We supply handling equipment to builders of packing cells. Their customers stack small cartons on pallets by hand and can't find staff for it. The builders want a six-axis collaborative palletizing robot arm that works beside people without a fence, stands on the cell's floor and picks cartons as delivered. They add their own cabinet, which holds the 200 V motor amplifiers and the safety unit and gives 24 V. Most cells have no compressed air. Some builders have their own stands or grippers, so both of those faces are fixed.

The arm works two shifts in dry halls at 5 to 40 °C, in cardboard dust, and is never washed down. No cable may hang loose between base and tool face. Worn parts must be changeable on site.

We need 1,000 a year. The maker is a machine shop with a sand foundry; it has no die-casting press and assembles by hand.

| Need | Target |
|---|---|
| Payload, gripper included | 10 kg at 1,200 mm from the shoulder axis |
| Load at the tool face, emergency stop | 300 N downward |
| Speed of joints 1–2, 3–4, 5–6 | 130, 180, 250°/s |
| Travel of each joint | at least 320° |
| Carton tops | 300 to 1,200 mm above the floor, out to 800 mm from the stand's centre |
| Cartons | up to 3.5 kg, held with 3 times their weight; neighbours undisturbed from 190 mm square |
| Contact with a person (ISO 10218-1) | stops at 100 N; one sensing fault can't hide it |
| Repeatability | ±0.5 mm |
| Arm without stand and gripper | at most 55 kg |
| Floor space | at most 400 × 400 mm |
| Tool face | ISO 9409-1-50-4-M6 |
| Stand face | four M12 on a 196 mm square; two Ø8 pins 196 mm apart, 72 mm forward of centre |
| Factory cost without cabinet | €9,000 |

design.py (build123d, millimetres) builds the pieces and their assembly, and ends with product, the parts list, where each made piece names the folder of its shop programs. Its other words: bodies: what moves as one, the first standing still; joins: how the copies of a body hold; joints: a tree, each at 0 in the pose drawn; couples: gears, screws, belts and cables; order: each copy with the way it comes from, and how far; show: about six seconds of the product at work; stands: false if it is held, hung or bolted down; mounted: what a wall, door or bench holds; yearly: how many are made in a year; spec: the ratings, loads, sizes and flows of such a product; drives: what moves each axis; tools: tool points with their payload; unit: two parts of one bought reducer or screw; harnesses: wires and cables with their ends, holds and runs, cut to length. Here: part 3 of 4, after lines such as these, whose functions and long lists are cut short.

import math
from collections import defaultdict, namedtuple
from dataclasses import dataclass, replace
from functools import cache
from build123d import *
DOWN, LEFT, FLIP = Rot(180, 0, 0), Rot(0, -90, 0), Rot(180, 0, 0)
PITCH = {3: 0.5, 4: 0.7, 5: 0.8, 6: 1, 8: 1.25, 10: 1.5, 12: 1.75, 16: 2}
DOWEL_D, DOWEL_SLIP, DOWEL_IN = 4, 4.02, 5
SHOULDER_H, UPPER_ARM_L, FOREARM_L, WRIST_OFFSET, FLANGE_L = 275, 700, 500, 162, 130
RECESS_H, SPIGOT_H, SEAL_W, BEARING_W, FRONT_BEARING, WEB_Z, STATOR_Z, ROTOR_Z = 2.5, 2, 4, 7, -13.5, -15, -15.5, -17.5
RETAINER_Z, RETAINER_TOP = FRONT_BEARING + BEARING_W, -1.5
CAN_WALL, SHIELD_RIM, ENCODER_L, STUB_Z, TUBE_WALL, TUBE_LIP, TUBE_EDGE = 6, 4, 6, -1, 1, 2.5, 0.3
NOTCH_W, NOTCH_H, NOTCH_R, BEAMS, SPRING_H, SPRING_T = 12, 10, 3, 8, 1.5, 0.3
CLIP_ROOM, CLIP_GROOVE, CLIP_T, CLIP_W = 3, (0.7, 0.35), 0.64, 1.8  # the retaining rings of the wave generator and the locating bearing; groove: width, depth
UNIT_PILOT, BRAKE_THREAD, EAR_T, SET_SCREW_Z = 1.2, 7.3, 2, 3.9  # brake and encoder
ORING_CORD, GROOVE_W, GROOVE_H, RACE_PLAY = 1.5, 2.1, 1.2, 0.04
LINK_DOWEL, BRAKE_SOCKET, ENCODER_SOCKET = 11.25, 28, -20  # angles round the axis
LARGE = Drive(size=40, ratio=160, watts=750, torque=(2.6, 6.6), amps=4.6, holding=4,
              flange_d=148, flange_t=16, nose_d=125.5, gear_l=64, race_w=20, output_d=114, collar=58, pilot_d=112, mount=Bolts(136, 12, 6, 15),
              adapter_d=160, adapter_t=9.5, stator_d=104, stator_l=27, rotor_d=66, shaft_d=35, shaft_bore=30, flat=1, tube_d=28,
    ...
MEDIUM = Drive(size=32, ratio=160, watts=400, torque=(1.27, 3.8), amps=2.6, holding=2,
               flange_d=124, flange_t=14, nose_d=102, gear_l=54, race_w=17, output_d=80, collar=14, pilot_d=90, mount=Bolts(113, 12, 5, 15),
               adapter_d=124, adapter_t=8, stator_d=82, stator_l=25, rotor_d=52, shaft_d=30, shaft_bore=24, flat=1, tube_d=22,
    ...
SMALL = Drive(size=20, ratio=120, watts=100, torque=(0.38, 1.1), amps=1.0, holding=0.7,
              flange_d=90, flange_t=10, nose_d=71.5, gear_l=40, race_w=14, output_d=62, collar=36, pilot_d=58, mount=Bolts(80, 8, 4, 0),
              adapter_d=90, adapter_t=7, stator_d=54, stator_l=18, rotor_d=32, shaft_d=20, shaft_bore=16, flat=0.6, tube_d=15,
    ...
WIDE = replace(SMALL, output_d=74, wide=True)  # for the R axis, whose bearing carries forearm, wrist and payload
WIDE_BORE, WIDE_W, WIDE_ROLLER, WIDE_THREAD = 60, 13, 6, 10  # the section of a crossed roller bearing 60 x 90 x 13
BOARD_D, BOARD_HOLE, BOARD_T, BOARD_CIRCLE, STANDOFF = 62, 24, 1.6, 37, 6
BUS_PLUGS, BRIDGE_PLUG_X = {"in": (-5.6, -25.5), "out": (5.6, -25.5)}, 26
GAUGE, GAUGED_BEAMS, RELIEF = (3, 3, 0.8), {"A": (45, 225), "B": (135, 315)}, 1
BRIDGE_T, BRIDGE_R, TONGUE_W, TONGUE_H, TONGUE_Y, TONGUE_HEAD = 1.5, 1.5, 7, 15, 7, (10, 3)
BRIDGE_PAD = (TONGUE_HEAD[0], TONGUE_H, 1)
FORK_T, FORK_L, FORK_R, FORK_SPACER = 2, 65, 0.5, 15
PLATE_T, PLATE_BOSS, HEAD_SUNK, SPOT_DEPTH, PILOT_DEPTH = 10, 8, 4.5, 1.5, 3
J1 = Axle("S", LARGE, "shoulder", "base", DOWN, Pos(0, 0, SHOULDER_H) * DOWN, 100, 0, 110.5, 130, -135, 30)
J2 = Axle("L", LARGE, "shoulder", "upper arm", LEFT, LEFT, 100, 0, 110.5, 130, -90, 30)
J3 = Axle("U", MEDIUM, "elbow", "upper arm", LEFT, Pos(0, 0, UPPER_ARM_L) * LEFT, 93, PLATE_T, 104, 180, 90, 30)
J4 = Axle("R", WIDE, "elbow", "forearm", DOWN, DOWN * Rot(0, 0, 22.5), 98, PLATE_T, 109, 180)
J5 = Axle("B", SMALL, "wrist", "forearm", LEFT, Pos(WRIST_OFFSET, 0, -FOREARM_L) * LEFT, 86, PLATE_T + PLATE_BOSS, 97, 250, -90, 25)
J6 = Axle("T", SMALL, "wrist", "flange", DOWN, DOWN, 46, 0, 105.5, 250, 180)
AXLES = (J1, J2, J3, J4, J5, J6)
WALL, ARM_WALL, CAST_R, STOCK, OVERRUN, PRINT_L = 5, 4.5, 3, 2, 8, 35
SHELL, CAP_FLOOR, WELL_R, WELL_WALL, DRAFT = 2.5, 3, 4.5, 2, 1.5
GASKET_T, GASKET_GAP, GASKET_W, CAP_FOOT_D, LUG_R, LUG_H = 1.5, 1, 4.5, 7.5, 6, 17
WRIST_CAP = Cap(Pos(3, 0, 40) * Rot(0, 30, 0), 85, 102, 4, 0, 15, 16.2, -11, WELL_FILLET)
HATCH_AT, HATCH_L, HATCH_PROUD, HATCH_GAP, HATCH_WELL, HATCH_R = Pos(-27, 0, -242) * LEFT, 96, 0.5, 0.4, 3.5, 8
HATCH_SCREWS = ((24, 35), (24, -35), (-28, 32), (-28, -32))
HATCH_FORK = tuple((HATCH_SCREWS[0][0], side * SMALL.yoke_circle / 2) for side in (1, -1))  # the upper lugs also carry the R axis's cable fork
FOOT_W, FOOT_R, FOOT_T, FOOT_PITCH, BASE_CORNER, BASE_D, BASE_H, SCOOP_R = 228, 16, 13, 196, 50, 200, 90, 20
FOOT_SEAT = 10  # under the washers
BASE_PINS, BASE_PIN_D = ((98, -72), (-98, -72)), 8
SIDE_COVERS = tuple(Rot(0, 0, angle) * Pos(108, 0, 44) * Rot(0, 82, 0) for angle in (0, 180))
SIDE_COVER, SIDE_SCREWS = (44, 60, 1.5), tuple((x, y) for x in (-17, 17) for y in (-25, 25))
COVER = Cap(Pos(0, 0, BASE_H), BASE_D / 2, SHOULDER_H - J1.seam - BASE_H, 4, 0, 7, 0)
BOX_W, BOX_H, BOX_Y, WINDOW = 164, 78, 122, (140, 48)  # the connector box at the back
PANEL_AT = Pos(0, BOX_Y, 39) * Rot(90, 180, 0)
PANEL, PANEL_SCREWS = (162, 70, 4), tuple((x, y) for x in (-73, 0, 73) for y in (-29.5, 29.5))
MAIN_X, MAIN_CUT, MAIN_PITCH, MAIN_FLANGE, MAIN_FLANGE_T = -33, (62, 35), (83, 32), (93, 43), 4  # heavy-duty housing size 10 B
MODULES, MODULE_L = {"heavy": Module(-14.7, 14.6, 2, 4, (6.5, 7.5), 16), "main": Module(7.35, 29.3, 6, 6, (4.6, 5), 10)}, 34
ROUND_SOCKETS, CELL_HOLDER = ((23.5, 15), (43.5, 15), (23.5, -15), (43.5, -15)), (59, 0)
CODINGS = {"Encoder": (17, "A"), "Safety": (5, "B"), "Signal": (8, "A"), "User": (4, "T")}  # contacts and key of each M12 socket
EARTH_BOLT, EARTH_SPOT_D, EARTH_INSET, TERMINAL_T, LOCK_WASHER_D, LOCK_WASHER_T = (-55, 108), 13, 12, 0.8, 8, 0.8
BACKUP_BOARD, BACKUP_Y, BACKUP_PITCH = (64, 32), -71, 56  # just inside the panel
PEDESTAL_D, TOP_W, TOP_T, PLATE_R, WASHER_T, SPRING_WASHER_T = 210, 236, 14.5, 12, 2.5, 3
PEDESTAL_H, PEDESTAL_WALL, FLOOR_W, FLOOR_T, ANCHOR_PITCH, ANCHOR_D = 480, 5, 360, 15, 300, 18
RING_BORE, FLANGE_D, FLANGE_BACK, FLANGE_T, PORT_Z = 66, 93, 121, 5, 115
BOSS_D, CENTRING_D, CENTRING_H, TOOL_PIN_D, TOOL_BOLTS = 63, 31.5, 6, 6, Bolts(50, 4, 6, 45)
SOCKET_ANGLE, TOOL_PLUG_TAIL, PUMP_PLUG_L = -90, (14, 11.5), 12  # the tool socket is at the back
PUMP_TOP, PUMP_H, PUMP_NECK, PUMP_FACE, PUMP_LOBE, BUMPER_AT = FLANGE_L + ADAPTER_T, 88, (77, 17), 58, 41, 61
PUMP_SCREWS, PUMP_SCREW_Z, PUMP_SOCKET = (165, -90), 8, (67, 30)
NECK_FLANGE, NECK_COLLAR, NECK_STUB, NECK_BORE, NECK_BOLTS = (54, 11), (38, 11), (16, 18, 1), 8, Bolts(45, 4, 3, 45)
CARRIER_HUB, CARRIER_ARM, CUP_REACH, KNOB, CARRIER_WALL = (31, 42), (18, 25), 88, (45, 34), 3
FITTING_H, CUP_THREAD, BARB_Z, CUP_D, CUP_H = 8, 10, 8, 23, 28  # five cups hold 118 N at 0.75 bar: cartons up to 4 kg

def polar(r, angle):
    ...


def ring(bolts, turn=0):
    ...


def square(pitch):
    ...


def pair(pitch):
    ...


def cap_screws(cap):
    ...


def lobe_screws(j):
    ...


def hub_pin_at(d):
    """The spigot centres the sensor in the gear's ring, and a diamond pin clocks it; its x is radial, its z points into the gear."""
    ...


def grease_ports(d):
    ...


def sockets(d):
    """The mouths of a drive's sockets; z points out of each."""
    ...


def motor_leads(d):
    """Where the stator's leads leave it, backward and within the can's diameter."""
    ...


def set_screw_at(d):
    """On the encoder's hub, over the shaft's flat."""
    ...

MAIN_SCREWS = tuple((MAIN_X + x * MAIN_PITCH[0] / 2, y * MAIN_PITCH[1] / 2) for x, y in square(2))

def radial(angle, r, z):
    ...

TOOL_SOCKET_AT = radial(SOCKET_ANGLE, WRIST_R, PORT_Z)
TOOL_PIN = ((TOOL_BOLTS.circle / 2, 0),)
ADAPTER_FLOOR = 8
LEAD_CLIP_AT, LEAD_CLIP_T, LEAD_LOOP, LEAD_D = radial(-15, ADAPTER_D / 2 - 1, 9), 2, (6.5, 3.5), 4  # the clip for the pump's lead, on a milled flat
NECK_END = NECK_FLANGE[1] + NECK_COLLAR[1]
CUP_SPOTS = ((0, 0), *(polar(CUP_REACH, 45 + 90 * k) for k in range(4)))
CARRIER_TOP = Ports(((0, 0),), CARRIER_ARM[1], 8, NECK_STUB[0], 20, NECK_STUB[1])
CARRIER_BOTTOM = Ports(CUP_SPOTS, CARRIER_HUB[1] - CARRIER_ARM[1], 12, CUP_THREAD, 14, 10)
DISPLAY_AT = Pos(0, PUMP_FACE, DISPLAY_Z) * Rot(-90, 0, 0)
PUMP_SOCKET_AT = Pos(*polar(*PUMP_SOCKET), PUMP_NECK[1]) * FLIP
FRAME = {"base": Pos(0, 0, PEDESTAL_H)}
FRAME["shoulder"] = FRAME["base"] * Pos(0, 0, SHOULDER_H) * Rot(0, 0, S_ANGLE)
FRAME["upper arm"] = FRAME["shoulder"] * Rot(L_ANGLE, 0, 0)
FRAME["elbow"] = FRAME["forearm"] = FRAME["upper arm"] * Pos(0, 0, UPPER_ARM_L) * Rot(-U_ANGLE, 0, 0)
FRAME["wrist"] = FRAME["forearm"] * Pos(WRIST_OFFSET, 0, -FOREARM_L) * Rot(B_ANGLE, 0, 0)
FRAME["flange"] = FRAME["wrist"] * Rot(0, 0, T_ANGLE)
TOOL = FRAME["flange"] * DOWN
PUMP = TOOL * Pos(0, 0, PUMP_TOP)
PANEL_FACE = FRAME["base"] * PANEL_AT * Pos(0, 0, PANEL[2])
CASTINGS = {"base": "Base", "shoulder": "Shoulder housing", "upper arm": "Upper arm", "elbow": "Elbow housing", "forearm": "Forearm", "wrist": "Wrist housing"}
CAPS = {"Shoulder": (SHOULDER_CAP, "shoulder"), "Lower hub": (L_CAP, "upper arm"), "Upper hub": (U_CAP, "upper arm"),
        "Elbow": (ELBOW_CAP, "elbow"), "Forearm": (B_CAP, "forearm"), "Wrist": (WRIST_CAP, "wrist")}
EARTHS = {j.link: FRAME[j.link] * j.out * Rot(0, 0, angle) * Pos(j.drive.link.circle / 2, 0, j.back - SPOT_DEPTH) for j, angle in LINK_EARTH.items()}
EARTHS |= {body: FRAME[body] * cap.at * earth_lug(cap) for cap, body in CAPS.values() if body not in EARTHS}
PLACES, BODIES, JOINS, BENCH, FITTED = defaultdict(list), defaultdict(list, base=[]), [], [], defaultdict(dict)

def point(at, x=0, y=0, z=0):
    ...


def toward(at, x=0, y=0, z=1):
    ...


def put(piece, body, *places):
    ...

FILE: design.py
def spread(at, spots, z, turn=Location()):
    return [at * Pos(x, y, z) * turn for x, y in spots]


def step(names, at, travel):
    """They come in from travel along the z of "at"."""
    return {"put": names, "from": toward(at, z=travel), "travel": abs(travel)}


def fit(piece, body, places, travel, join=None):
    """Places copies that come in along their own z."""
    names = put(piece, body, *places)
    JOINS.extend([name, *join] for name in names if join)
    return step(names, places[0], travel)


def screws(m, length, body, places):
    return fit(f"Screw M{m}x{length}", body, places, length + 2)


def group(name, *steps):
    return {"group": name, "steps": list(steps)}


def drive_frame(j):
    return FRAME[j.housing] * j.way * Pos(0, 0, j.zero)


def sensor_frame(j):
    return FRAME[j.link] * j.out * Pos(0, 0, j.zero + j.drive.gear_l) * Rot(0, 0, j.clock)


def anchor(j, side):
    """The seat of the bridge or fork to which the harness is tied: side 0 is in the housing, 1 in the link."""
    d = j.drive
    if side == 0:
        return drive_frame(j) * Pos(0, 0, d.yoke_end - FORK_SPACER * (j is J5)) * FLIP * Rot(0, 0, 90 if j in (J2, J3) else -90)
    if j is J4:
        return FRAME[j.link] * HATCH_AT * Pos(HATCH_FORK[0][0], 0) * Rot(0, 0, 90) * Pos(0, 0, FORK_T) * Rot(0, 180, 0)
    return sensor_frame(j) * Pos(0, 0, d.hub_t + STANDOFF + BOARD_T + j.post) * Rot(0, 0, 180)


def is_fork(j, side):
    """Where the way along the axis is taken or out of reach: behind the B drive, and in the forearm."""
    return (j, side) in ((J5, 0), (J4, 1))


def tongue(j, side):
    """The middle of an anchor's tongue: y runs along the harness, z toward it."""
    return anchor(j, side) * (Pos(0, FORK_L - TONGUE_H / 2, FORK_T) if is_fork(j, side) else Pos(0, TONGUE_Y, TONGUE_H / 2) * Rot(90, 0, 0))


def fit_anchor(j, side):
    body, name = (j.housing, j.link)[side], f"{j.name} anchor {side + 1}"
    FITTED[j.name]["Anchor", side], = strap = put("Cable fork" if is_fork(j, side) else "Cable bridge", body, anchor(j, side))
    BENCH.append(group(name, {"put": strap}, fit("Bridge pad", body, [tongue(j, side)], 3, (*strap, "glue"))))
    return step([f"@{name}"], anchor(j, side), -25 if (j, side) == (J4, 1) else 20)

def build_drive(j):
    """The drive and its torque sensor, each built on the bench. Only stator and rotor are bonded: all that wears comes off with hand tools."""
    d, at, out, fixed, fast, own = j.drive, drive_frame(j), sensor_frame(j), j.housing, f"{j.name} rotor", FITTED[j.name]
    geared, spun = out * Pos(0, 0, -d.gear_l), at * Rot(0, 0, 180)

    def one(piece, body, place, size=d.size):
        own[piece], = put(f"{piece} {size}", body, place)
        return own[piece]

    housing, shield, shaft = one("Motor housing", fixed, at), one("End shield", fixed, at), one("Input shaft", fast, spun)
    stator, rotor, seal = one("Stator", fixed, at), one("Rotor", fast, at), one("Lip seal", fixed, at * Pos(0, 0, RETAINER_TOP - SEAL_W))
    front, rear = ([one("Bearing inner", fast, at * Pos(0, 0, z)), one("Bearing outer", fixed, at * Pos(0, 0, z))] for z in (FRONT_BEARING, d.rear_bearing))
    brake, encoder = ([one(unit, fixed, at), one(f"{unit} disc", fast, spun)] for unit in ("Brake", "Encoder"))
    gear = [one(*part, d.unit) for part in (("Wave generator", fast, spun), ("Circular spline", fixed, at), ("Cross roller outer", fixed, at),
                                            ("Cross roller inner", j.link, geared), ("Flexspline", j.link, geared))]
    sensor, spring = one("Torque sensor", j.link, out), one("Wave spring", fixed, at * Pos(0, 0, d.spring_floor))
    clip, tube_seal = one("Retaining ring", fast, spun * Pos(0, 0, d.flange_t)), one("Tube seal", fast, at * Pos(0, 0, d.flange_t + CLIP_ROOM))
    bearing_clip = one("Bearing clip", fast, spun * Pos(0, 0, RETAINER_Z))
    retainer, yoke, bush = one("Bearing retainer", fixed, at), one("Tube yoke", fixed, at), one("Tube bush", fixed, at * Pos(0, 0, d.yoke_end))
    JOINS.extend([[stator, housing, "glue"], [rotor, shaft, "glue"], [seal, retainer, "press"], [tube_seal, gear[0], "press"],
                  [front[0], shaft, "press"], [rear[0], shaft, "press"], [bush, yoke, "press"], [clip, shaft, "snap"], [bearing_clip, shaft, "snap"]])
    flanks = [(beam, side) for beams in GAUGED_BEAMS.values() for beam in beams for side in (1, -1)]
    gauges = [fit("Strain gauge", j.link, [out * gauge_at(d, *flank)], 2, (sensor, "glue")) for flank in flanks]
    own["Gauges"] = {flank: gauge["put"][0] for flank, gauge in zip(flanks, gauges)}
    bridge = [] if j in (J5, J6) else [fit_anchor(j, 0)]
    fixing = [] if j is J5 else [screws(3, 20 if bridge else 16, fixed, spread(at, ring(d.yoke), d.yoke_end - BRIDGE_T * len(bridge), FLIP))]
    return [group(f"{j.name} shaft", {"put": [shaft]}, step([rotor], at, -60), step(rear, at, -35)),
            group(f"{j.name} retainer", {"put": [retainer]}, step([seal], at, 10)), group(f"{j.name} yoke", {"put": [yoke]}, step([bush], at, -10)),
            group(f"{j.name} drive", {"put": [housing]}, step([stator], at, -50),
                  step([f"@{j.name} shaft"], at, -70), step(front, at, 40), step([bearing_clip], at, 30), step([spring], at, -30), step([shield], at, -40),
                  screws(3, 10, fixed, spread(at, ring(d.shield), d.can_end - SHIELD_RIM, FLIP)),
                  step([f"@{j.name} retainer"], at, 30), fit("Retainer screw", fixed, spread(at, ring(d.retainer), RETAINER_TOP), 30),
                  step(brake, at, -30), screws(3, 12, fixed, spread(at, ring(d.brake), d.shield_end - 6, FLIP)),
                  step(encoder, at, -20), screws(3, 6, fixed, spread(at, ring(d.ears), d.brake_end - EAR_T, FLIP)),
                  fit("Hub set screw", fast, [spun * set_screw_at(d)], 12), step([f"@{j.name} yoke"], at, -20), *bridge, *fixing,
                  fit(f"Gear O-ring {d.size}", fixed, [at * Pos(0, 0, GROOVE_H / 2)], 30),
                  step(gear[:1], at, 30), step([clip], at, 12), step([tube_seal], at, 10), step(gear[1:], at, 30)),
            group(f"{j.name} sensor", {"put": [sensor]}, fit("Hub diamond pin", j.link, [out * hub_pin_at(d)], 15, (sensor, "press")),
                  fit(f"Cable tube {d.size}", j.link, [out * Pos(0, 0, d.hub_t - TUBE_LIP - d.tube_l)], -20, (sensor, "press")),
                  fit("Dowel 4x26" if j is J6 else "Dowel 4x10", j.link, spread(out, [polar(d.link.circle / 2, LINK_DOWEL)], d.ring_t - DOWEL_IN), 15, (sensor, "press")),
                  *({"put": gauge["put"], "path": [gauge["from"], [20 * v for v in toward(out)]]} for gauge in gauges))]


def gauge_at(d, beam, side):
    """On one flank of a beam, at the hub's end; z points out of the flank."""
    r = d.flank + GAUGE[0] / 2
    underside = RELIEF * (r - d.land_r) / (d.window_r + d.root_r - d.land_r)
    return Rot(0, 0, beam) * Pos(r, side * d.beam_w / 2, (underside + d.hub_t) / 2) * Rot(-90 * side, 0, 0)


def mount_drive(j, host):
    """The drive goes into its housing or plate."""
    d, at = j.drive, drive_frame(j)
    between = j.plate * (j is not J4)
    steps = [fit(f"Dowel 4x{2 * DOWEL_IN + between}", j.housing, spread(at, [d.dowel], -d.adapter_t - between - DOWEL_IN), 70, (host, "press"))]
    if between:
        steps += [fit(f"{j.name}-axis plate", j.housing, [at * Pos(0, 0, -d.adapter_t - between)], 30), *fix_lobes(j)]
    steps.append(step([f"@{j.name} drive"], at, 140))
    if d.wide:  # its sensor goes into the forearm first
        return steps + [screws(d.mount.m, 30, j.housing, spread(at, ring(d.mount), HEAD_SUNK - j.plate - d.adapter_t, FLIP))]
    steps.append(screws(d.mount.m, 5 * round((d.collar + d.adapter_t + between + d.bulkhead_t - 1) / 5), j.housing, spread(at, ring(d.mount), d.collar)))
    if j is J5:  # its fork doesn't pass the housing's bore; until now slave screws hold the yoke
        steps += [fit("Fork spacer", j.housing, spread(at, ring(d.yoke), d.yoke_end, FLIP), 10), fit_anchor(j, 0),
                  screws(3, 35, j.housing, spread(anchor(j, 0), pair(d.yoke_circle), FORK_T))]
    return steps + [step([f"@{j.name} sensor"], at, d.tube_l + 5), *fix_sensor(j)]


def fix_sensor(j):
    """Sensor and board are calibrated as a pair on the bench. The board is unplugged to reach the hub's screws."""
    d, out, own = j.drive, sensor_frame(j), FITTED[j.name]
    level = d.hub_t + STANDOFF
    board, top = fit("Sensor board", j.link, [out * Pos(0, 0, level)], 30), spread(out, pair(BOARD_CIRCLE), level + BOARD_T)
    own["Board"], = board["put"]
    steps = [screws(d.hub.m, d.screw_l, j.link, spread(out, ring(d.hub), d.hub_grip)), fit("Grease plug", j.link, spread(out, grease_ports(d), 5), 25),
             fit(f"Standoff {STANDOFF}", j.link, spread(out, pair(BOARD_CIRCLE), d.hub_t), 25), board,
             fit(f"Standoff {j.post}", j.link, top, 15) if j.post else screws(3, 6, j.link, top)]
    if j is J4:  # through the hatch: the board above its lugs, all else between them; a long ball-end key comes in from the forearm's cap opening
        middle, above = HATCH_AT.position.Z + j.zero + d.gear_l, level + HATCH_L / 2 - HATCH_R
        moves = lambda s: ((0, 0, middle + above * (s is board)), (-2 * BOARD_D, 0, 0))
        steps = [{"put": s["put"], "path": [point(Rot(*FRAME[j.link].orientation), *move) for move in moves(s)]} for s in steps]
    return steps + ([fit("Cable bush", j.link, [out * Pos(0, 0, d.hub_t)], 25, (own["Torque sensor"], "press"))] if j is J6 else [])


def fix_anchor(j):
    """Through the link's cap opening or hatch, or the open underside of the base."""
    seats = spread(FRAME[j.link] * HATCH_AT, HATCH_FORK, FORK_T) if j is J4 else spread(anchor(j, 1), pair(BOARD_CIRCLE), BRIDGE_T)
    return [fit_anchor(j, 1), screws(3, 8 if j is J4 else 6, j.link, seats)]


def fix_lobes(j):
    return [fit("Screw M4x12", j.housing, [place], 25) for place in spread(FRAME[j.housing] * j.way, lobe_screws(j), j.face + PLATE_T - HEAD_SUNK)]


def fix_link(j):
    d = j.drive
    if j is J4:
        return fit("Screw M4x20", j.link, spread(sensor_frame(j), ring(d.mount), 1, FLIP), 85)
    return fit(f"Screw M{d.link.m}x{d.screw_l}", j.link, spread(sensor_frame(j), ring(d.link), d.ring_t + d.link_t), 105)


def fit_earth(body):
    """The screw clamps a ring terminal onto a bare, machined face of the casting."""
    screw = fit("Earth screw", body, [EARTHS[body] * Pos(0, 0, TERMINAL_T)], 85)
    FITTED[body]["Earth screw"], = screw["put"]
    return screw


def build_pedestal():
    floor, = put("Pedestal foot", "base", Location())
    tube = fit("Pedestal tube", "base", [Pos(0, 0, FLOOR_T)], 30, (floor, "weld"))  # MIG fillet welds
    top = fit("Pedestal top", "base", [Pos(0, 0, PEDESTAL_H - TOP_T)], 30, (tube["put"][0], "weld"))
    pins = zip(("Dowel 8x16", "Diamond pin"), spread(FRAME["base"], BASE_PINS, -BASE_PIN_D))
    return [{"put": [floor]}, tube, top, *(fit(pin, "base", [place], 20, (top["put"][0], "press")) for pin, place in pins)]


def set_on_pedestal(steps):
    """The arm is built, wired and closed on an open stand, which leaves the base's underside free; only then is it set on its pedestal."""
    base, feet = FRAME["base"], square(FOOT_PITCH)
    return [*BENCH, *(s for s in steps if "group" in s), group("arm", *(s for s in steps if "group" not in s)), step(["@arm"], base, 30),
            *(fit("Washer M12", "base", [place], 100) for place in spread(base, feet, FOOT_SEAT)),
            *(fit("Spring washer", "base", [place], 100) for place in spread(base, feet, FOOT_SEAT + WASHER_T)),
            screws(12, 30, "base", spread(base, feet, FOOT_SEAT + WASHER_T + SPRING_WASHER_T)), fit("Earth bolt", "base", spread(base, [EARTH_BOLT], BOX_H - STOCK), 20)]


def build_arm():
    base, under = FRAME["base"], FRAME["base"] * J1.out * Pos(0, 0, J1.back - SPOT_DEPTH)
    cast = {body: put(piece, body, FRAME[body]) for body, piece in CASTINGS.items()}
    posts, plate = under * Pos(0, BACKUP_Y), put("R-axis plate", "elbow", FRAME["elbow"] * J4.way * Pos(0, 0, J4.face))
    return [*(bench for j in AXLES for bench in build_drive(j)),
            group("shoulder", {"put": cast["shoulder"]}, *mount_drive(J1, *cast["shoulder"]), *mount_drive(J2, *cast["shoulder"])),
            group("base", {"put": cast["base"]}, *(fit("Base cover", "base", [base * COVER.at * Rot(0, 0, a)], 30) for a in (0, 180)),
                  screws(4, 12, "base", [base * COVER.at * at * Pos(0, 0, CAP_FLOOR) for at in cap_screws(COVER)]),
                  step(["@shoulder"], base, 130), fix_link(J1), fit("Standoff 10", "base", spread(posts, pair(BACKUP_PITCH), 0), 80),
                  fit("Backup board", "base", [posts * Pos(0, 0, 10)], 80), screws(3, 6, "base", spread(posts, pair(BACKUP_PITCH), 10 + BOARD_T))),
            {"put": ["@base"]},
            step(cast["upper arm"], sensor_frame(J2), 130), fix_link(J2),
            group("elbow", {"put": cast["elbow"]}, *mount_drive(J3, *cast["elbow"])), step(["@elbow"], sensor_frame(J3), -130), fix_link(J3),
            group("R unit", {"put": plate}, *mount_drive(J4, *plate)),
            group("forearm", {"put": cast["forearm"]}, step(["@R sensor"], sensor_frame(J4), -100), fix_link(J4),
                  step(["@R unit"], sensor_frame(J4), -WIDE.tube_l - 5), *fix_sensor(J4)),
            step(["@forearm"], sensor_frame(J4), 80), *fix_lobes(J4),
            group("wrist", {"put": cast["wrist"]}, *mount_drive(J5, *cast["wrist"]), *mount_drive(J6, *cast["wrist"])),
            step(["@wrist"], sensor_frame(J5), -100), fix_link(J5),
            group("flange ring", {"put": put("Flange ring", "flange", TOOL)}, fit("Tool socket", "flange", [TOOL * TOOL_SOCKET_AT], 25)),
            step(["@flange ring"], TOOL, 40), *(s for j in AXLES[:5] for s in fix_anchor(j)), *(fit_earth(body) for body in EARTHS)]


def button_seat(name):
    cap, body = CAPS[name]
    return FRAME[body] * cap.at * Pos(cap.lean, 0, GASKET_GAP + cap.height)


def close_arm():
    """What goes on once the harness is in."""
    steps = [group("panel", {"put": put("Connector panel", "base", FRAME["base"] * PANEL_AT)},
                   fit("Main socket", "base", [PANEL_FACE * Pos(MAIN_X, 0)], 20), screws(4, 8, "base", spread(PANEL_FACE, MAIN_SCREWS, MAIN_FLANGE_T)),
                   *(fit(f"{name} socket", "base", [place], 20) for name, place in zip(CODINGS, spread(PANEL_FACE, ROUND_SOCKETS, 0))),
                   fit("Backup battery", "base", spread(PANEL_FACE, [CELL_HOLDER], 0), 40)),
             step(["@panel"], PANEL_FACE, 45), screws(4, 10, "base", spread(PANEL_FACE, PANEL_SCREWS, 0)),
             group("tool flange", {"put": put("Tool flange", "flange", TOOL)},
                   fit("Dowel 6x12", "flange", spread(TOOL, TOOL_PIN, FLANGE_L - 5.5), 15, ("Tool flange-1", "press"))),
             step(["@tool flange"], TOOL, 20), fit("Flange screw", "flange", spread(TOOL, ring(SMALL.link), FLANGE_BACK + FLANGE_T), 35)]
    for at in (FRAME["base"] * side for side in SIDE_COVERS):
        steps += [fit("Side cover", "base", [at], 10), screws(3, 6, "base", spread(at, SIDE_SCREWS, SIDE_COVER[2]))]
    for name, (cap, body) in CAPS.items():
        seat = FRAME[body] * cap.at * Pos(0, 0, GASKET_GAP)
        steps.append(fit(f"{name} gasket", body, [seat * Pos(0, 0, -GASKET_GAP)], 20, (f"{CASTINGS[body]}-1", "glue")))  # self-adhesive; the cap squeezes it by a third
        lid = put(f"{name} cap", body, seat)
        if cap.hole:
            steps.append(group(f"{name} cap", {"put": lid}, fit("Status lamp" if cap is WRIST_CAP else "Resume switch", body, [button_seat(name)], 30),
                               fit("Button nut", body, [button_seat(name) * Pos(0, 0, -SHELL) * FLIP], 30)))
            lid = [f"@{name} cap"]
        steps += [step(lid, seat, 45), screws(4, 12, body, [seat * at * Pos(0, 0, CAP_FLOOR) for at in cap_screws(cap)])]
    hatch = FRAME["forearm"] * HATCH_AT
    return steps + [fit("Forearm hatch", "forearm", [hatch], 30), screws(3, 10, "forearm", spread(hatch, HATCH_SCREWS, CAP_FLOOR))]


TOOL_PLUG_AT = TOOL * TOOL_SOCKET_AT * Pos(0, 0, 2) * Rot(0, 0, 135)


def fit_gripper():
    adapter, neck = TOOL * Pos(0, 0, FLANGE_L), PUMP * Pos(0, 0, PUMP_H)
    carrier = neck * Pos(0, 0, NECK_END)
    pump = (put("Vacuum pump", "flange", PUMP) + put("Pump bumper", "flange", *(PUMP * Rot(0, 0, 120 * k) for k in (1, 2)))
            + put("Socket bumper", "flange", PUMP) + put("Pump display", "flange", PUMP * DISPLAY_AT))
    parting = carrier * Pos(0, 0, CARRIER_ARM[1])
    mouths, sunk = spread(carrier, CUP_SPOTS, CARRIER_HUB[1]), Pos(0, 0, -GROOVE_H / 2)
    halves = group("carrier", {"put": put("Carrier top", "flange", parting * FLIP)}, fit("Carrier bottom", "flange", [parting], 15, ("Carrier top-1", "glue")),
                   fit("Neck insert", "flange", [carrier * FLIP], 25, ("Carrier top-1", "press")), fit("Cup insert", "flange", mouths, 15, ("Carrier bottom-1", "press")),  # pressed in hot
                   fit("Neck O-ring", "flange", [carrier * FLIP * sunk], 10), fit("Cup O-ring", "flange", [at * sunk for at in mouths], 10))
    fittings = fit("Cup fitting", "flange", mouths, 15)
    cups = fit("Suction cup", "flange", spread(carrier, CUP_SPOTS, CARRIER_HUB[1] + FITTING_H), 15)
    JOINS.extend([cup, fitting, "press"] for cup, fitting in zip(cups["put"], fittings["put"]))
    return [fit("Gripper adapter", "flange", [adapter], 20),
            fit("Screw M6x16", "flange", spread(adapter, ring(TOOL_BOLTS), ADAPTER_FLOOR), 40),
            fit("Lead clip", "flange", [adapter * LEAD_CLIP_AT], 12), screws(3, 8, "flange", [adapter * LEAD_CLIP_AT * Pos(0, 0, LEAD_CLIP_T)]), step(pump, PUMP, 25),
            *(screws(4, 12, "flange", [PUMP * radial(angle, PUMP_NECK[0] / 2 - 3, PUMP_SCREW_Z)]) for angle in PUMP_SCREWS),
            fit("Neck O-ring", "flange", [neck * sunk], 10), fit("Gripper neck", "flange", [neck], 10),
            screws(3, 12, "flange", spread(neck, ring(NECK_BOLTS), NECK_FLANGE[1] - 5)), halves, step(["@carrier"], carrier, 25), fittings, cups,
            fit("Tool plug", "flange", [TOOL_PLUG_AT], 12), fit("Pump plug", "flange", [PUMP * PUMP_SOCKET_AT], 8)]


ORDER = build_pedestal() + set_on_pedestal(build_arm() + close_arm()) + fit_gripper()


# ---- Wiring
# The amplifiers, the brake relays and the stop circuit, which cuts the amplifiers' supply and drops the brakes, stand in the cabinet.
# 200 V three-phase, one amplifier an axis: S and L 4.6 A (12 peak), U 2.6 A (8), R, B and T 1 A (3); main socket to each stator.
# Every contact bears the peak without end: S and L 16 A in the socket and 20 A in their plugs, U 10 A and 9 A, the others 10 A and 5 A.
# 24 V 2.4 A, one relay an axis: main socket to each brake.
# 24 V 0.12 A: encoder socket to the backup board, which fuses it and steps it down, so that the length of the cabinet's cord doesn't count.
# 5.1 V 0.5 A from that board (5.0 V at the T axis) and 3.6 V from the cell: to each encoder; its screened serial pair goes back to the encoder socket.
# 5 V 0.25 A and a screened RS-485 pair from the safety unit: safety socket, then from sensor board to sensor board.
# 24 V 0.1 A from the cabinet's I/O: signal socket to the lamp and the resume switch.
# 24 V 0.7 A from the user I/O: user socket to the tool socket and on to the pump.
# Each supply has its fuse in the cabinet; the cell has a fuse, a resistor and a diode on the backup board.
# Each stator and each casting has an earth wire of its own from the main socket, whose frame earths the panel; the screens end on their sockets' shells.
# All that shares a bundle with the motors' wires is fine-stranded and insulated for 600 V; the pairs, inside their earthed screens, for 250 V.
FLEX, PAIR, PAIR_D = "PTFE flex 600 V", "2x0.05 spiral screened twisted pair PTFE 250 V robot cable", 1.6  # cores of 0.6 under a served screen and a taped jacket
MOTOR_WIRE, MOTOR_PLUG = {40: "AWG16", 32: "AWG20", 20: "AWG24"}, {40: "Mega-Fit 2x2", 32: "Mini-Fit 2x2", 20: "Micro-Fit 2x2"}
BRAKE_AMPS, STATOR_LEAD = {40: 0.55, 32: 0.45, 20: 0.28}, {40: 32, 32: 35, 20: 39}
Cut = namedtuple("Cut", "bundle through motor brake encoder sensor")  # the sleeved bundle's diameter; free lengths through the joint, to its plugs, and of the bus leads
CUTS = {"S": Cut(13.3, 212, 90, 80, 100, (50, 85)), "L": Cut(10.1, 212, 110, 115, 120, (50, 85)), "U": Cut(10.1, 195, 75, 70, 95, (50, 85)),
        "R": Cut(7.4, 243, 95, 120, 120, (145, 75, 135)), "B": Cut(7.4, 225, 75, 95, 125, (47, 75)), "T": Cut(3.8, 255, 110, 140, 145, (8, 34))}
BASE_TRUNK, BASE_BREAKOUT = 43, (0, 28, 18)  # the bundle turns toward the panel clear of the pedestal, and fans out there
BASE_TAILS = {"heavy": 148, "main": 142, "encoder": 143, "safety": 148, "signal": 138, "user": 143, "cell": 132, "supply": 65, "feeds": 77, "backup": 65}
GAUGE_LEADS = {40: (39, 36, 12.5, 72), 32: (34, 30, 10.5, 60), 20: (34, 23, 9, 46)}  # plug to dab, dab to a gauged beam, down to a gauge, dab to dab
EARTH_WIRES = {"base": ("S front", 70, "AWG16"), "shoulder": ("S rear", 125, "AWG16"), "upper arm": ("L front", 75, "AWG20"),
               "elbow": ("U rear", 135, "AWG20"), "forearm": ("B front", 45, "AWG22"), "wrist": ("B rear", 125, "AWG22")}
# The plug pairs under the shoulder's and the elbow's cap, no two alike: kind, place across the cap, free lengths before and behind
COUPLINGS = {"Shoulder": {"U power": ("Mini-Fit 2x3", -36, 120, 100), "R power": ("Micro-Fit 2x2", -20, 105, 95), "wrist power": ("Micro-Fit 2x5", -5, 100, 95),
                          "control": ("DF11 2x9", 9, 100, 100), "elbow encoders": ("DF11 2x8", 21, 100, 105), "wrist encoders": ("DF11 2x7", 33, 105, 115),
                          "bus": ("DF11 2x3", 45, 110, 120)},
             "Elbow": {"wrist power": ("Micro-Fit 2x5", -42, 70, 100), "control": ("DF11 2x5", -24, 65, 85),
                       "wrist encoders": ("DF11 2x7", 22, 90, 80), "bus": ("DF11 2x3", 38, 105, 90)}}
COUPLING_Z = {"Shoulder": 15, "Elbow": 5}  # over the cap's rim
# Through the arms: from which joint, free lengths, the bonded tie bases between them, to which joint
LINK_RUNS = {"upper arm": (J2, (125, 502, 125), ((-244.5, 0, 100), (-235.2, 0, 600)), J3), "forearm": (J4, (121, 145), ((-31.2, 0, -395),), J5)}
LAMP_TAPE = FRAME["wrist"] * WRIST_CAP.at * cap_screws(WRIST_CAP)[1] * Pos(-LUG_R - 1.2, 0, -LUG_H / 2)
BUS_NETS, PAIR_COLOURS = ("BUS_A", "BUS_B", "SCREEN"), ("yellow", "violet", "grey")  # grey: the sleeve on the screen's drain wire
MOTOR_LINES = (("U", "red"), ("V", "white"), ("W", "blue"), ("PE", "green-yellow"))
SIGNAL_LINES = (("LAMP", "lamp.1", "green"), ("LAMP_0V", "lamp.2", "blue"), ("RESUME_24V", "resume.1", "brown"), ("RESUME", "resume.2", "white"),
                ("RESUME_LIGHT", "resume.3", "green"), ("RESUME_0V", "resume.4", "blue"))
TOOL_LINES = (("TOOL_24V", "brown", 0.7), ("TOOL_SUCK", "white", 0.05), ("TOOL_0V", "blue", 0.7), ("TOOL_HELD", "black", 0.05))


def end(on, by, at, **words):
    return {"on": on, "by": by, "at": point(at), "out": toward(at), "row": toward(at, 1, 0, 0), **words}


def harness(name, after):
    return {"name": name, "after": after, "ends": {}, "holds": {}, "runs": [], "wires": [], "cables": []}


def plug_pair(kind, body, at, *halves):
    """Joins two harnesses, each given with the name of its end; the wires of the second leave along the z of "at"."""
    for (part, name), (other, mate), place in zip(halves, reversed(halves), (at * FLIP, at)):
        part["ends"][name] = {"by": kind, "body": body, "at": point(place), "out": toward(place), "row": toward(at, 1, 0, 0),
                              "mates": f"{other['name']}.{mate}", "keyed": "marked with its name"}


def tie(j, side):
    """Where the harness lies on an anchor's pad."""
    return tongue(j, side) * Pos(0, 0, BRIDGE_PAD[2] + CUTS[j.name].bundle / 2)


def past(j):
    """Where the branches fan out, beyond the tie behind a drive."""
    return point(tie(j, 0), y=18, z=5)


def bend(j):
    """Beyond the tie on a link's bridge, where it no longer moves, the bundle turns away from the tongue into the link."""
    return [point(anchor(j, 1), 0, y, TONGUE_H + z) for y, z in ((-4, 9), (-18, 14), (-33, 6))] if j.post else []


def base_wiring(part):
    """The panel's sockets take crimp contacts, which snap into their inserts."""
    behind = lambda spot, depth: PANEL_FACE * FLIP * Pos(spot[0], -spot[1], depth)
    for name, module in MODULES.items():
        at, contacts = behind((MAIN_X + module.x, 0), 10), GridLocations(*module.pitch, module.columns, module.rows).local_locations
        part["ends"][name] = end("Main socket-1", "lead", at, amps=module.amps, pins={str(k): point(at * spot) for k, spot in enumerate(contacts, 1)})
    part["ends"]["main"]["pins"]["PE"] = point(behind((MAIN_X + 26, 0), 10))
    for (name, (count, _)), spot in zip(CODINGS.items(), ROUND_SOCKETS):
        at = behind(spot, 12)
        pins = {str(k + 1): point(at, *polar(2.8, 360 * k / count)) for k in range(count)} | {f"shell {j.name}": point(at, *polar(5, 60 * k)) for k, j in enumerate(AXLES)}
        part["ends"][name.lower()] = end(f"{name} socket-1", "lead", at, pins=pins)
    part["ends"] |= {"cell": end("Backup battery-1", "lead", behind(CELL_HOLDER, 32), pitch=3),
                     **{name: {"board": "Backup board-1", "ref": f"J{k}"} for k, name in enumerate(("supply", "feeds", "backup"), 1)}}
    part["holds"]["breakout"] = {"at": point(FRAME["base"], *BASE_BREAKOUT), "along": toward(FRAME["base"], 0, 1, 0)}
    part["runs"] += [{"via": ["S front", BASE_TRUNK, "breakout"], "cover": "braid"}, *(["breakout", length, name] for name, length in BASE_TAILS.items())]


def drive_wiring(part, j, entry):
    """Both drives of a housing branch off behind entry, the one through which the harness comes in. Returns the stator's own leads, which end in a plug."""
    n, d, own, cut, at = j.name, j.drive, FITTED[j.name], CUTS[j.name], drive_frame(j)
    for (unit, place), plug in zip(sockets(d).items(), ("JST PH 2", "JST GH 7")):
        part["ends"][f"{n} {unit}"] = end(own[unit.capitalize()], plug, at * place, keyed="marked with the axis")
    leads = harness(f"{n} stator", own["Stator"])
    leads["ends"]["stator"] = end(own["Stator"], "lead", at * motor_leads(d), pitch=2.1)
    plug = Pos(55, 0, d.can_end - 30) * Rot(0, 90, 0) if j is J5 else Pos(d.can_d / 2 + 6, 0, d.can_end - 42) * FLIP
    plug_pair(MOTOR_PLUG[d.size], j.housing, at * plug, (leads, "plug"), (part, f"{n} motor"))
    leads["runs"].append(["stator", STATOR_LEAD[d.size], "plug"])
    leads["wires"] += [[net, f"stator.{pin}", f"plug.{pin}", *wire] for pin, net, *wire in motor_wires(j)]
    part["runs"] += [[f"{entry.name} rear", getattr(cut, unit), past(entry), f"{n} {unit}"] for unit in ("motor", "brake", "encoder")]
    return leads


def joint_wiring(part, j):
    """The bundle lies untwisted at the middle of the joint's range, loose in a greased sleeve, and twists between its two ties."""
    n, d, own, cut, out = j.name, j.drive, FITTED[j.name], CUTS[j.name], sensor_frame(j)
    way = [point(drive_frame(j), z=d.yoke_end), point(out, z=d.hub_t)]
    part["ends"] |= {f"{n} {name}": {"board": own["Board"], "ref": f"J{k}", "keyed": "either way round"} for k, name in enumerate(BUS_PLUGS, 1) if (j, name) != (J6, "out")}
    if j is J6:
        part["holds"]["T front"] = {"by": "Cable bush-1", "at": point(out, z=d.hub_t - 2), "along": toward(out)}
        part["runs"] += [{"via": ["B rear", cut.through, *(point(FRAME["wrist"], *spot) for spot in ((0, 0, 88), (18, 0, 64))), way[0], "T front"], "cover": "sleeve"},
                         ["T front", cut.sensor[0], "T strip"], {"via": ["T strip", cut.sensor[1], "T in"], "cover": "twisted"}]
        part["ends"]["T strip"] = {"by": "strip", "body": j.link, "at": point(out, z=d.hub_t + 6), "along": toward(out)}
        part["wires"] += [[net, f"T strip.{pin}", f"T in.{pin}", f"AWG28 {FLEX} {colour}", 0.05] for pin, (net, colour) in enumerate(zip(BUS_NETS, PAIR_COLOURS), 3)]
        return
    for side, name in enumerate(("rear", "front")):
        part["holds"][f"{n} {name}"] = {"tie": own["Anchor", side], "at": point(tie(j, side)), "along": toward(tie(j, side), 0, 1, 0)}
    part["runs"].append({"via": [f"{n} rear", cut.through, *way, f"{n} front"], "cover": "sleeve"})
    for name, side in zip(BUS_PLUGS, (-1, 1)):
        crossed = (name == "out") == (j in (J1, J3, J5))  # the bus lead that has crossed the joint turns back beyond the tie
        if j.post:
            x, y = BUS_PLUGS[name]
            over = [point(anchor(j, 1), -x / 2, 15, TONGUE_H + 10), point(anchor(j, 1), -x, 27, TONGUE_H / 2)] * crossed
            part["runs"].append([f"{n} front", cut.sensor[crossed], *over, f"{n} {name}"])
        elif crossed:
            leg = anchor(j, 1) * Pos(19.5 * side, 16, FORK_T + 1.3)
            part["holds"][f"{n} leg"] = {"tie": own["Anchor", 1], "at": point(leg), "along": toward(leg, 0, 1, 0)}
            part["runs"].append([f"{n} front", cut.sensor[2], point(tie(j, 1), 20 * side, 16, 6), f"{n} leg", cut.sensor[1], f"{n} {name}"])
        else:
            part["runs"].append([f"{n} front", cut.sensor[0], point(out, 22 * side, -5, d.hub_t + 30), f"{n} {name}"])


def motor_wires(j):
    for pin, (line, colour) in enumerate(MOTOR_LINES, 1):
        wire = f"{MOTOR_WIRE[j.drive.size]} {FLEX} {colour}"
        yield (pin, "PE", wire) if line == "PE" else (pin, f"{j.name}_{line}", wire, j.drive.amps)


def single_wires():
    """Each wire from end to end: the plug pair that it takes, net, from, to, size and colour, amps."""
    heavy, contacts = (iter([f"{name}.{k + 1}" for k in range(module.columns * module.rows)]) for name, module in MODULES.items())
    power = lambda j: "wrist power" if j.housing == "wrist" else f"{j.name} power"
    for j in AXLES:
        for pin, net, *wire in motor_wires(j):
            yield power(j), net, next(heavy if j.drive is LARGE else contacts), f"{j.name} motor.{pin}", *wire
    for body, (_, _, size) in EARTH_WIRES.items():
        coupling = power(J5 if body in ("forearm", "wrist") else J3)
        yield coupling, "PE", "main.PE" if body == "base" else next(contacts), f"{body} earth.1", f"{size} {FLEX} green-yellow"
    for k, j in enumerate(AXLES):
        for pin, (pole, colour) in enumerate((("+", "orange"), ("-", "grey")), 1):
            yield "control", f"{j.name}_BRAKE{pole}", next(contacts), f"{j.name} brake.{pin}", f"AWG26 {FLEX} {colour}", BRAKE_AMPS[j.drive.size]
        for pin, (net, colour) in enumerate((("+5V", "red"), ("GND", "black"), ("BAT", "pink"), ("GND", "brown")), 1):
            yield f"{j.housing} encoders", net, f"feeds.{4 * k + pin}", f"{j.name} encoder.{pin}", f"AWG28 {FLEX} {colour}", 0.08
        for pin, (net, colour) in enumerate((("+5V", "red"), ("GND", "black")), 1):
            yield "bus", net, f"{AXLES[k - 1].name} out.{pin}" if k else f"safety.{pin}", f"{j.name} in.{pin}", f"AWG26 {FLEX} {colour}", 0.25
    yield None, "+24V", "encoder.13", "supply.1", f"AWG26 {FLEX} red", 0.12
    yield None, "GND", "encoder.14", "supply.2", f"AWG26 {FLEX} black", 0.12
    yield None, "CELL", "cell.1", "backup.1", f"AWG26 {FLEX} red", 0.01
    yield None, "GND", "cell.2", "backup.2", f"AWG26 {FLEX} black", 0.01
    for pin, (net, to, colour) in enumerate(SIGNAL_LINES, 1):
        yield "control", net, f"signal.{pin}", to, f"AWG26 {FLEX} {colour}", 0.03
    for pin, (net, colour, amps) in enumerate(TOOL_LINES, 1):
        yield "control", net, f"user.{pin}", f"tool.{pin}", f"AWG26 {FLEX} {colour}", amps


def screened_pairs():
    """The plug pair that each takes, its nets, and both ends with the pins of the cores and the screen."""
    for k, j in enumerate(AXLES):
        yield f"{j.housing} encoders", (f"{j.name}_DATA+", f"{j.name}_DATA-", "SCREEN"), ("encoder", (2 * k + 1, 2 * k + 2, f"shell {j.name}")), (f"{j.name} encoder", (5, 6, 7))
        start = (f"{AXLES[k - 1].name} out", (3, 4, 5)) if k else ("safety", (3, 4, "shell S"))
        yield "bus", BUS_NETS, start, ("T strip" if j is J6 else f"{j.name} in", (3, 4, 5))


def lay_wires(parts):
    """Cuts each wire and pair at the couplings that it crosses, and gives it the next free pins there."""
    taken = defaultdict(int)

    def lengths(circuit, start, to):
        first, last = (next(k for k, part in enumerate(parts) if name in part["ends"]) for name, _ in (start, to))
        for k in range(first, last):
            pins = [taken[k, circuit] + i + 1 for i in range(len(to[1]))]
            taken[k, circuit] = pins[-1]
            yield parts[k], start, (f"{circuit} out", pins)
            start = f"{circuit} in", pins
        yield parts[last], start, to

    for circuit, net, start, to, *wire in single_wires():
        for part, *ends in lengths(circuit, *((name, pins) for name, *pins in (start.split("."), to.split(".")))):
            part["wires"].append([net, *(f"{name}.{pin}" for name, (pin,) in ends), *wire])
    for circuit, nets, *ends in screened_pairs():
        for part, (start, first), (to, second) in lengths(circuit, *ends):
            cores = [[net, str(a), str(b), colour, 0.05] for net, a, b, colour in zip(nets, first, second, PAIR_COLOURS)]
            part["cables"].append({"kind": PAIR, "d": PAIR_D, "from": start, "to": to, "cores": cores})

def arm_harnesses():
    """Three harnesses plug together under the shoulder's and the elbow's cap. Every plug passes the cable tubes, so that each can be changed whole."""
    base, upper, fore = parts = [harness(name, "@flange ring") for name in ("Base", "Upper arm", "Forearm")]
    base_wiring(base)
    leads = [drive_wiring(parts[k // 2], j, AXLES[k - k % 2]) for k, j in enumerate(AXLES)]
    for part, j in zip((base, upper, upper, fore, fore, fore), AXLES):
        joint_wiring(part, j)
    for near, far, (name, plugs), first, second in zip(parts, parts[1:], COUPLINGS.items(), AXLES[::2], AXLES[1::2]):
        cap, body = CAPS[name]
        for circuit, (kind, x, before, behind) in plugs.items():
            plug_pair(kind, body, FRAME[body] * cap.at * Pos(x, 0, COUPLING_Z[name]) * Rot(-90, 0, 90), (near, f"{circuit} out"), (far, f"{circuit} in"))
            near["runs"].append([f"{first.name} rear", before, f"{circuit} out"])
            far["runs"].append([f"{second.name} rear", behind, f"{circuit} in"])
    for part, (body, (start, lengths, spots, to)) in zip(parts[1:], LINK_RUNS.items()):
        via = [f"{start.name} front", lengths[0], *bend(start)]
        for k, spot in enumerate(spots, 1):
            part["holds"][f"wall {k}"] = {"by": "tape", "on": f"{CASTINGS[body]}-1", "at": point(FRAME[body], *spot), "along": toward(FRAME[body])}
            via += [f"wall {k}", lengths[k]]
        part["runs"].append({"via": [*via, *reversed(bend(to)), f"{to.name} front"], "cover": "braid"})
    for body, (hold, length, _) in EARTH_WIRES.items():
        part, at = next(p for p in parts if hold in p["holds"]), EARTHS[body]
        screw = FITTED[body]["Earth screw"]
        part["ends"][f"{body} earth"] = {"on": screw, "after": screw, "by": "ring M4", "at": point(at), "out": toward(at, -1, 0, 0.6), "row": toward(at)}
        part["runs"].append([hold, length, f"{body} earth"])
    upper["ends"]["resume"] = end("Resume switch-1", "JST PH 4", button_seat("Elbow") * FLIP * Pos(0, 0, 24))
    upper["runs"].append(["U rear", 125, "resume"])
    fore["ends"]["lamp"] = end("Status lamp-1", "JST PH 2", button_seat("Wrist") * FLIP * Pos(0, 0, 20))
    fore["holds"]["lamp lead"] = {"by": "tape", "on": "Wrist housing-1", "at": point(LAMP_TAPE), "along": toward(LAMP_TAPE)}
    fore["runs"] += [["B rear", 120, past(J5), "lamp lead", 150, "lamp"], ["T front", 40, "tool"]]
    socket = harness("Tool socket", fore["after"])
    socket["ends"]["socket"] = end("Tool socket-1", "lead", TOOL * TOOL_SOCKET_AT * FLIP * Pos(0, 0, 15) * Rot(0, 0, 90), pitch=1.4)
    plug_pair("PicoBlade 4", "flange", TOOL * Pos(-14, -13, PORT_Z + 1) * Rot(-90, 0, 0), (socket, "plug"), (fore, "tool"))
    socket["runs"].append(["socket", 30, "plug"])
    socket["wires"] += [[net, f"socket.{pin}", f"plug.{pin}", f"AWG26 PTFE {colour}", amps] for pin, (net, colour, amps) in enumerate(TOOL_LINES, 1)]
    lay_wires(parts)
    return [*parts, *leads, socket]


def bridge_nets(channel):
    return [f"+3V3{channel}", f"SIG_P{channel}", f"SIG_N{channel}", "GND"]


def gauge_bridge(j, channel):
    """One channel, soldered on the bench from gauge to gauge half way round the hub; dabs of silicone hold it on the beams between.
    The bridge is closed on the gauges' tabs, so that no contact of its plug lies in an arm, and is fed where the copper in its arms cancels."""
    d, own, at, (near, far) = j.drive, FITTED[j.name], sensor_frame(j), GAUGED_BEAMS[channel]
    way, (tail, lead, down, arc) = (1 if channel == "A" else -1), GAUGE_LEADS[d.size]
    part, pitch = harness(f"{j.name} bridge {channel}", [*own["Gauges"].values()][-1]), way * 360 / BEAMS
    over = lambda angle, out, up=1: at * Rot(0, 0, angle) * Pos(d.flank + out, 0, d.hub_t + up)
    lying = lambda place: {"at": point(place), "along": toward(place, 0, 1, 0)}
    part["ends"]["plug"] = {"board": own["Board"], "ref": "J3" if channel == "A" else "J4", "after": own["Board"], "keyed": "it reaches only its own socket"}
    for k, (beam, side) in enumerate(((near, -way), (near, way), (far, -way), (far, way)), 1):
        tabs = at * gauge_at(d, beam, side) * Pos(0, -side * GAUGE[1] / 2, GAUGE[2]) * Rot(75 * side, 0, 0)
        part["ends"][f"gauge {k}"] = end(own["Gauges"][beam, side], "solder", tabs, pitch=1.5)
        part["runs"].append(["near" if beam == near else "far", down, f"gauge {k}"])
    part["holds"] = {name: lying(over(beam, GAUGE[0] / 2, 4.5)) for name, beam in (("near", near), ("far", far))}
    for k, dab in enumerate((over(near - pitch, 2.5), over(near + pitch, 4 - way), over(far - pitch, 5)), 1):
        part["holds"][f"dab {k}"] = {"by": "glue", "on": own["Torque sensor"], **lying(dab)}
    edge = [point(at, way * (BOARD_D / 2 + 1), y, d.hub_t + STANDOFF + z) for y, z in ((-3, 10), (-7, 0))]
    part["runs"].append(["plug", tail, *edge, "dab 1", lead, "near", lead, "dab 2", arc, point(over(near + 2 * pitch, 5)), "dab 3", lead, "far"])
    plus, high, low, minus = nets = bridge_nets(channel)
    colour = dict(zip(nets, ("red", "green", "white", "black")))
    part["wires"] += [[net, f"plug.{pin}", f"gauge {tab}", f"AWG30 PTFE {colour[net]}", 0.004] for pin, (net, tab) in enumerate(zip(nets, ("1.1", "2.1", "4.1", "2.2")), 1)]
    part["wires"] += [[net, f"gauge {k}.2", f"gauge {k % 4 + 1}.1", f"AWG32 PTFE {colour[net]}", 0.002] for k, net in enumerate((high, minus, low, plus), 1)]
    return part


def pump_cable():
    lead = TOOL * Pos(0, 0, FLANGE_L) * LEAD_CLIP_AT * Pos(LEAD_LOOP[0], 0, LEAD_LOOP[1])
    return {"name": "Pump", "ends": {"tool": end("Tool socket-1", "M8 4", TOOL_PLUG_AT * radial(0, *TOOL_PLUG_TAIL), drawn="Tool plug-1"),
                                     "pump": end("Socket bumper-1", "M8 4", PUMP * PUMP_SOCKET_AT * Pos(0, 0, PUMP_PLUG_L), drawn="Pump plug-1")},
            "holds": {"clip": {"by": "Lead clip-1", "at": point(lead), "along": toward(lead, 0, 1, 0)}},
            "runs": [["tool", 72, "clip", 61, "pump"]],
            "cables": [{"kind": "4x0.14 PUR cable", "d": LEAD_D, "from": "tool", "to": "pump",
                        "cores": [[net, str(i + 1), str(i + 1), colour, amps] for i, (net, colour, amps) in enumerate(TOOL_LINES)]}]}


HARNESSES = [*arm_harnesses(), *(gauge_bridge(j, channel) for j in AXLES for channel in GAUGED_BEAMS), pump_cable()]

# ---- Bill of materials
WHITE_PAINT, WHITE_PLASTIC, BLUE_PLASTIC = "#eceef4 paint", "#eceef4 plastic", "#17459c plastic"


def made(material, finish, *names):
    return {name: {"folder": name.lower().replace(" ", "_").replace("-", "_"), "material": material, "finish": finish} for name in names}


def bought(name, material, finish, grams, *threads):
    return {"bought": name, "material": material, "finish": finish, "grams": round(grams, 2), **({"threads": sum(threads, [])} if threads else {})}


def thread(male, d, z0, z1, pitch=0, spots=((0, 0),)):
    return [{"male": male, "d": d, "pitch": pitch or PITCH[d], "from": [x, y, z0], "to": [x, y, z1]} for x, y in spots]


def gear_pieces(d):
    gear = f"strain wave reducer unit size {d.size}, {d.ratio}:1, hollow, with output seal and crossed roller bearing of {d.output_d} mm pitch circle"
    grams, tapped = d.grams[0], [thread(False, d.mount.m, d.flange_t, d.flange_t + WIDE_THREAD, spots=ring(d.mount))] * d.wide
    return {f"{name} {d.unit}": piece for name, piece in {
        "Circular spline": bought(gear, "steel", "steel", 0.27 * grams), "Cross roller outer": bought(gear, "steel", "blackened steel", 0.33 * grams, *tapped),
        "Cross roller inner": bought(gear, "steel", "steel", 0.24 * grams, thread(False, d.hub.m, d.gear_l, d.gear_l - d.race_w + 2, spots=ring(d.hub))),
        "Flexspline": bought(gear, "steel", "stainless steel", 0.05 * grams), "Wave generator": bought(gear, "steel", "blackened steel", 0.11 * grams)}.items()}


def drive_pieces(d):
    motor_g, brake_g, encoder_g, bearing_g = d.grams[1:]
    motor = f"frameless AC servo motor 200 V {d.watts} W {d.amps} A, {d.torque[0]} N m, {d.stator_d} x {d.stator_l}"
    brake, encoder = f"spring-applied holding brake 24 V, {d.holding} N m", f"through-bore magnetic absolute encoder 5 V, 20 bit, battery backed, bore {d.stub_d}"
    bearing = f"BEARING {6800 + d.shaft_d // 5}"
    pieces = {**made("aluminium 6061-T6", WHITE_PAINT if d is LARGE else "aluminium", f"Motor housing {d.size}"),
              **made("aluminium 6061-T6", "aluminium", f"End shield {d.size}", f"Bearing retainer {d.size}", f"Tube yoke {d.size}"),
              **made("bearing steel 100Cr6", "steel", f"Cable tube {d.size}"), **made("acetal (POM)", "white plastic", f"Tube bush {d.size}"),
              **made("alloy steel 42CrMo4", "steel", f"Input shaft {d.size}"), **made("alloy steel 42CrMo4", "nickel", f"Torque sensor {d.size}")}
    return pieces | {f"{name} {d.size}": piece for name, piece in {
        "Stator": bought(motor, "steel", "copper", 0.72 * motor_g), "Rotor": bought(motor, "steel", "blackened steel", 0.28 * motor_g),
        "Brake": bought(brake, "steel", "zinc steel", 0.88 * brake_g, thread(False, 3, d.brake_end, d.brake_end + BRAKE_THREAD, spots=ring(d.ears) + ring(d.yoke))),
        "Brake disc": bought(brake, "steel", "blackened steel", 0.12 * brake_g),
        "Encoder": bought(encoder, "aluminium", "black paint", 0.6 * encoder_g),
        "Encoder disc": bought(encoder, "stainless steel", "stainless steel", 0.4 * encoder_g,
                               [{"male": False, "d": 3, "pitch": PITCH[3], "from": point(set_screw_at(d)), "to": point(set_screw_at(d), z=-3)}]),
        **{name: bought(f"spiral retaining ring (circlip) for a {shaft} mm shaft", "spring steel", "blackened steel", shaft / 35) | {"flexible": True}
           for name, shaft in (("Retaining ring", d.stub_d), ("Bearing clip", d.shaft_d))},
        "Bearing inner": {"bought": bearing, "grams": 0.4 * bearing_g}, "Bearing outer": {"bought": bearing, "grams": 0.6 * bearing_g},
        "Lip seal": bought(f"shaft lip seal {d.shaft_d} x {d.seal_d} x {SEAL_W}", "rubber FKM", "black rubber", 3),
        "Tube seal": bought(f"shaft lip seal {d.tube_d} x {d.tube_seal_d} x {SEAL_W}", "rubber FKM", "black rubber", 3),
        "Wave spring": bought(f"wave washer for a {d.bearing_d} mm bearing, {d.waves} waves, free height 3", "spring steel", "blackened steel", 0.5) | {"flexible": True},
        "Gear O-ring": {"bought": f"ORING {d.oring_d}x{ORING_CORD}"}}.items()}


PIECES = {
    **made("aluminium A356", WHITE_PAINT, "Base", "Shoulder housing", "Upper arm", "Elbow housing", "Forearm", "Wrist housing"),  # heat treated to T6
    **made("aluminium 6061-T6", WHITE_PAINT, "U-axis plate", "R-axis plate", "B-axis plate", "Flange ring"), **made("aluminium 5052-H32", WHITE_PAINT, "Side cover"),
    **made("mild steel S235", "#e2e2e6 paint", "Pedestal foot", "Pedestal tube", "Pedestal top"),
    **made("PC-ABS", BLUE_PLASTIC, *(f"{name} cap" for name in CAPS)), **made("PC-ABS", WHITE_PLASTIC, "Base cover", "Forearm hatch"),
    **made("foam", "black rubber", *(f"{name} gasket" for name in CAPS)), **made("rubber NBR", "black rubber", "Bridge pad"),
    **made("FR4", "green", "Sensor board", "Backup board"),
    **made("stainless steel 304", "black paint", "Cable bridge", "Cable fork"), **made("stainless steel 303", "stainless steel", "Gripper neck"),
    **made("mild steel S235", "zinc steel", "Connector panel"), **made("steel C45", "nickel", "Tool flange"), **made("aluminium 6061-T6", "aluminium", "Gripper adapter"),
    **made("PC-ABS", "white plastic", "Carrier top", "Carrier bottom"),
    **drive_pieces(LARGE), **drive_pieces(MEDIUM), **drive_pieces(SMALL),
    **gear_pieces(LARGE), **gear_pieces(MEDIUM), **gear_pieces(SMALL), **gear_pieces(WIDE),
    **{name: {"bought": name.replace("Screw", "ISO4762")} for name in PLACES if name.startswith("Screw")},
    **{name: {"bought": name.replace("Dowel", "ISO2338")} for name in PLACES if name.startswith("Dowel")},
    **{f"Standoff {n}": bought(f"hexagon spacer M3 x {n}, male and female", "steel", "zinc steel", n / 5, thread(True, 3, 0, -5), thread(False, 3, n, n - 5)) for n in (6, 10, 25, 30)},
    "Fork spacer": bought(f"spacer sleeve 3.2 x 7 x {FORK_SPACER}", "aluminium", "aluminium", 1.2),
    "Diamond pin": bought("diamond locating pin 8 x 16", "steel", "steel", 5), "Hub diamond pin": bought("diamond locating pin 4 x 8", "steel", "steel", 0.5),
    "Retainer screw": {"bought": "ISO10642 M3x10"}, "Hub set screw": {"bought": "ISO4026 M3x3"},
    "Washer M12": {"bought": "ISO7089 M12"}, "Earth bolt": {"bought": "ISO4762 M8x12"},
    "Earth screw": bought("socket screw M4 x 8 with captive serrated washer", "steel", "zinc steel", 1.8, thread(True, 4, 0, LOCK_WASHER_T - 8)),
    "Spring washer": bought("spring lock washer M12, JIS B 1251", "stainless steel", "stainless steel", 5),
    "Flange screw": {"bought": "ISO10642 M4x30"}, "Grease plug": {"bought": "ISO4026 M4x5"},
    "Neck O-ring": {"bought": f"ORING {CARRIER_TOP.d}x{ORING_CORD}"}, "Cup O-ring": {"bought": f"ORING {CARRIER_BOTTOM.d}x{ORING_CORD}"},
    "Strain gauge": bought("encapsulated foil strain gauge 1000 ohm, one grid of 1.5 mm, with solder tabs", "polyimide", "#c8822a plastic", 0.01),
    "Cable bush": bought("slit strain relief bush 13 x 3.5", "rubber NBR", "black rubber", 0.8),
    "Status lamp": bought("green LED panel lamp 24 V 0.5 W, M16", "PC", "#35e0a8 plastic", 12, thread(True, 16, 0, -12, 1)),
    "Resume switch": bought("illuminated push button 24 V, M16", "stainless steel", "stainless steel", 18, thread(True, 16, 0, -12, 1)),
    "Button nut": bought("panel nut M16 x 1", "brass", "nickel", 3, thread(False, 16, 0, 3, 1)),
    "Main socket": bought("heavy-duty modular bulkhead socket size 10 B, 400 V, with earth and "
                          + " and ".join(f"{m.columns * m.rows} crimp contacts of {m.amps} A" for m in MODULES.values()), "aluminium", "grey paint", 190),
    **{f"{name} socket": bought(f"M12 panel socket, {pins} crimp contacts, {coding}-coded", "brass", "nickel", 16, thread(True, 12, 0, -12, 1)) for name, (pins, coding) in CODINGS.items()},
    "Backup battery": bought("lithium cell 3.6 V ER14250 in a panel holder with screw cap", "PA6", "black plastic", 20, thread(True, 18, 0, -10, 1)),
    "Tool socket": bought("M8 panel socket with leads, 4 pins", "brass", "nickel", 8, thread(True, 8, 0, -15, 1), thread(True, 8, 2, 8, 1)),
    "Tool plug": bought("M8 angled plug, 4 pins", "TPU", "black plastic", 8, thread(False, 8, 0, 6, 1)),
    "Pump plug": bought("M8 straight plug, 4 pins", "TPU", "black plastic", 6, thread(True, 8, 0, -6, 1)),
    "Lead clip": bought(f"snap-in clip for a {LEAD_D} mm cable, with M3 screw hole", "PA6", "black plastic", 0.3),
    "Cup fitting": bought("barbed suction cup nipple M10 x 1", "aluminium", "nickel", 8, thread(True, CUP_THREAD, 0, -CARRIER_BOTTOM.length, 1)),
    **{f"{name} insert": bought(f"knurled heat-set insert M{p.thread} x 1, {p.length} long", "brass", "brass", grams, thread(False, p.thread, 0, -p.length, 1))
       for name, p, grams in (("Neck", CARRIER_TOP, 17), ("Cup", CARRIER_BOTTOM, 6.5))},
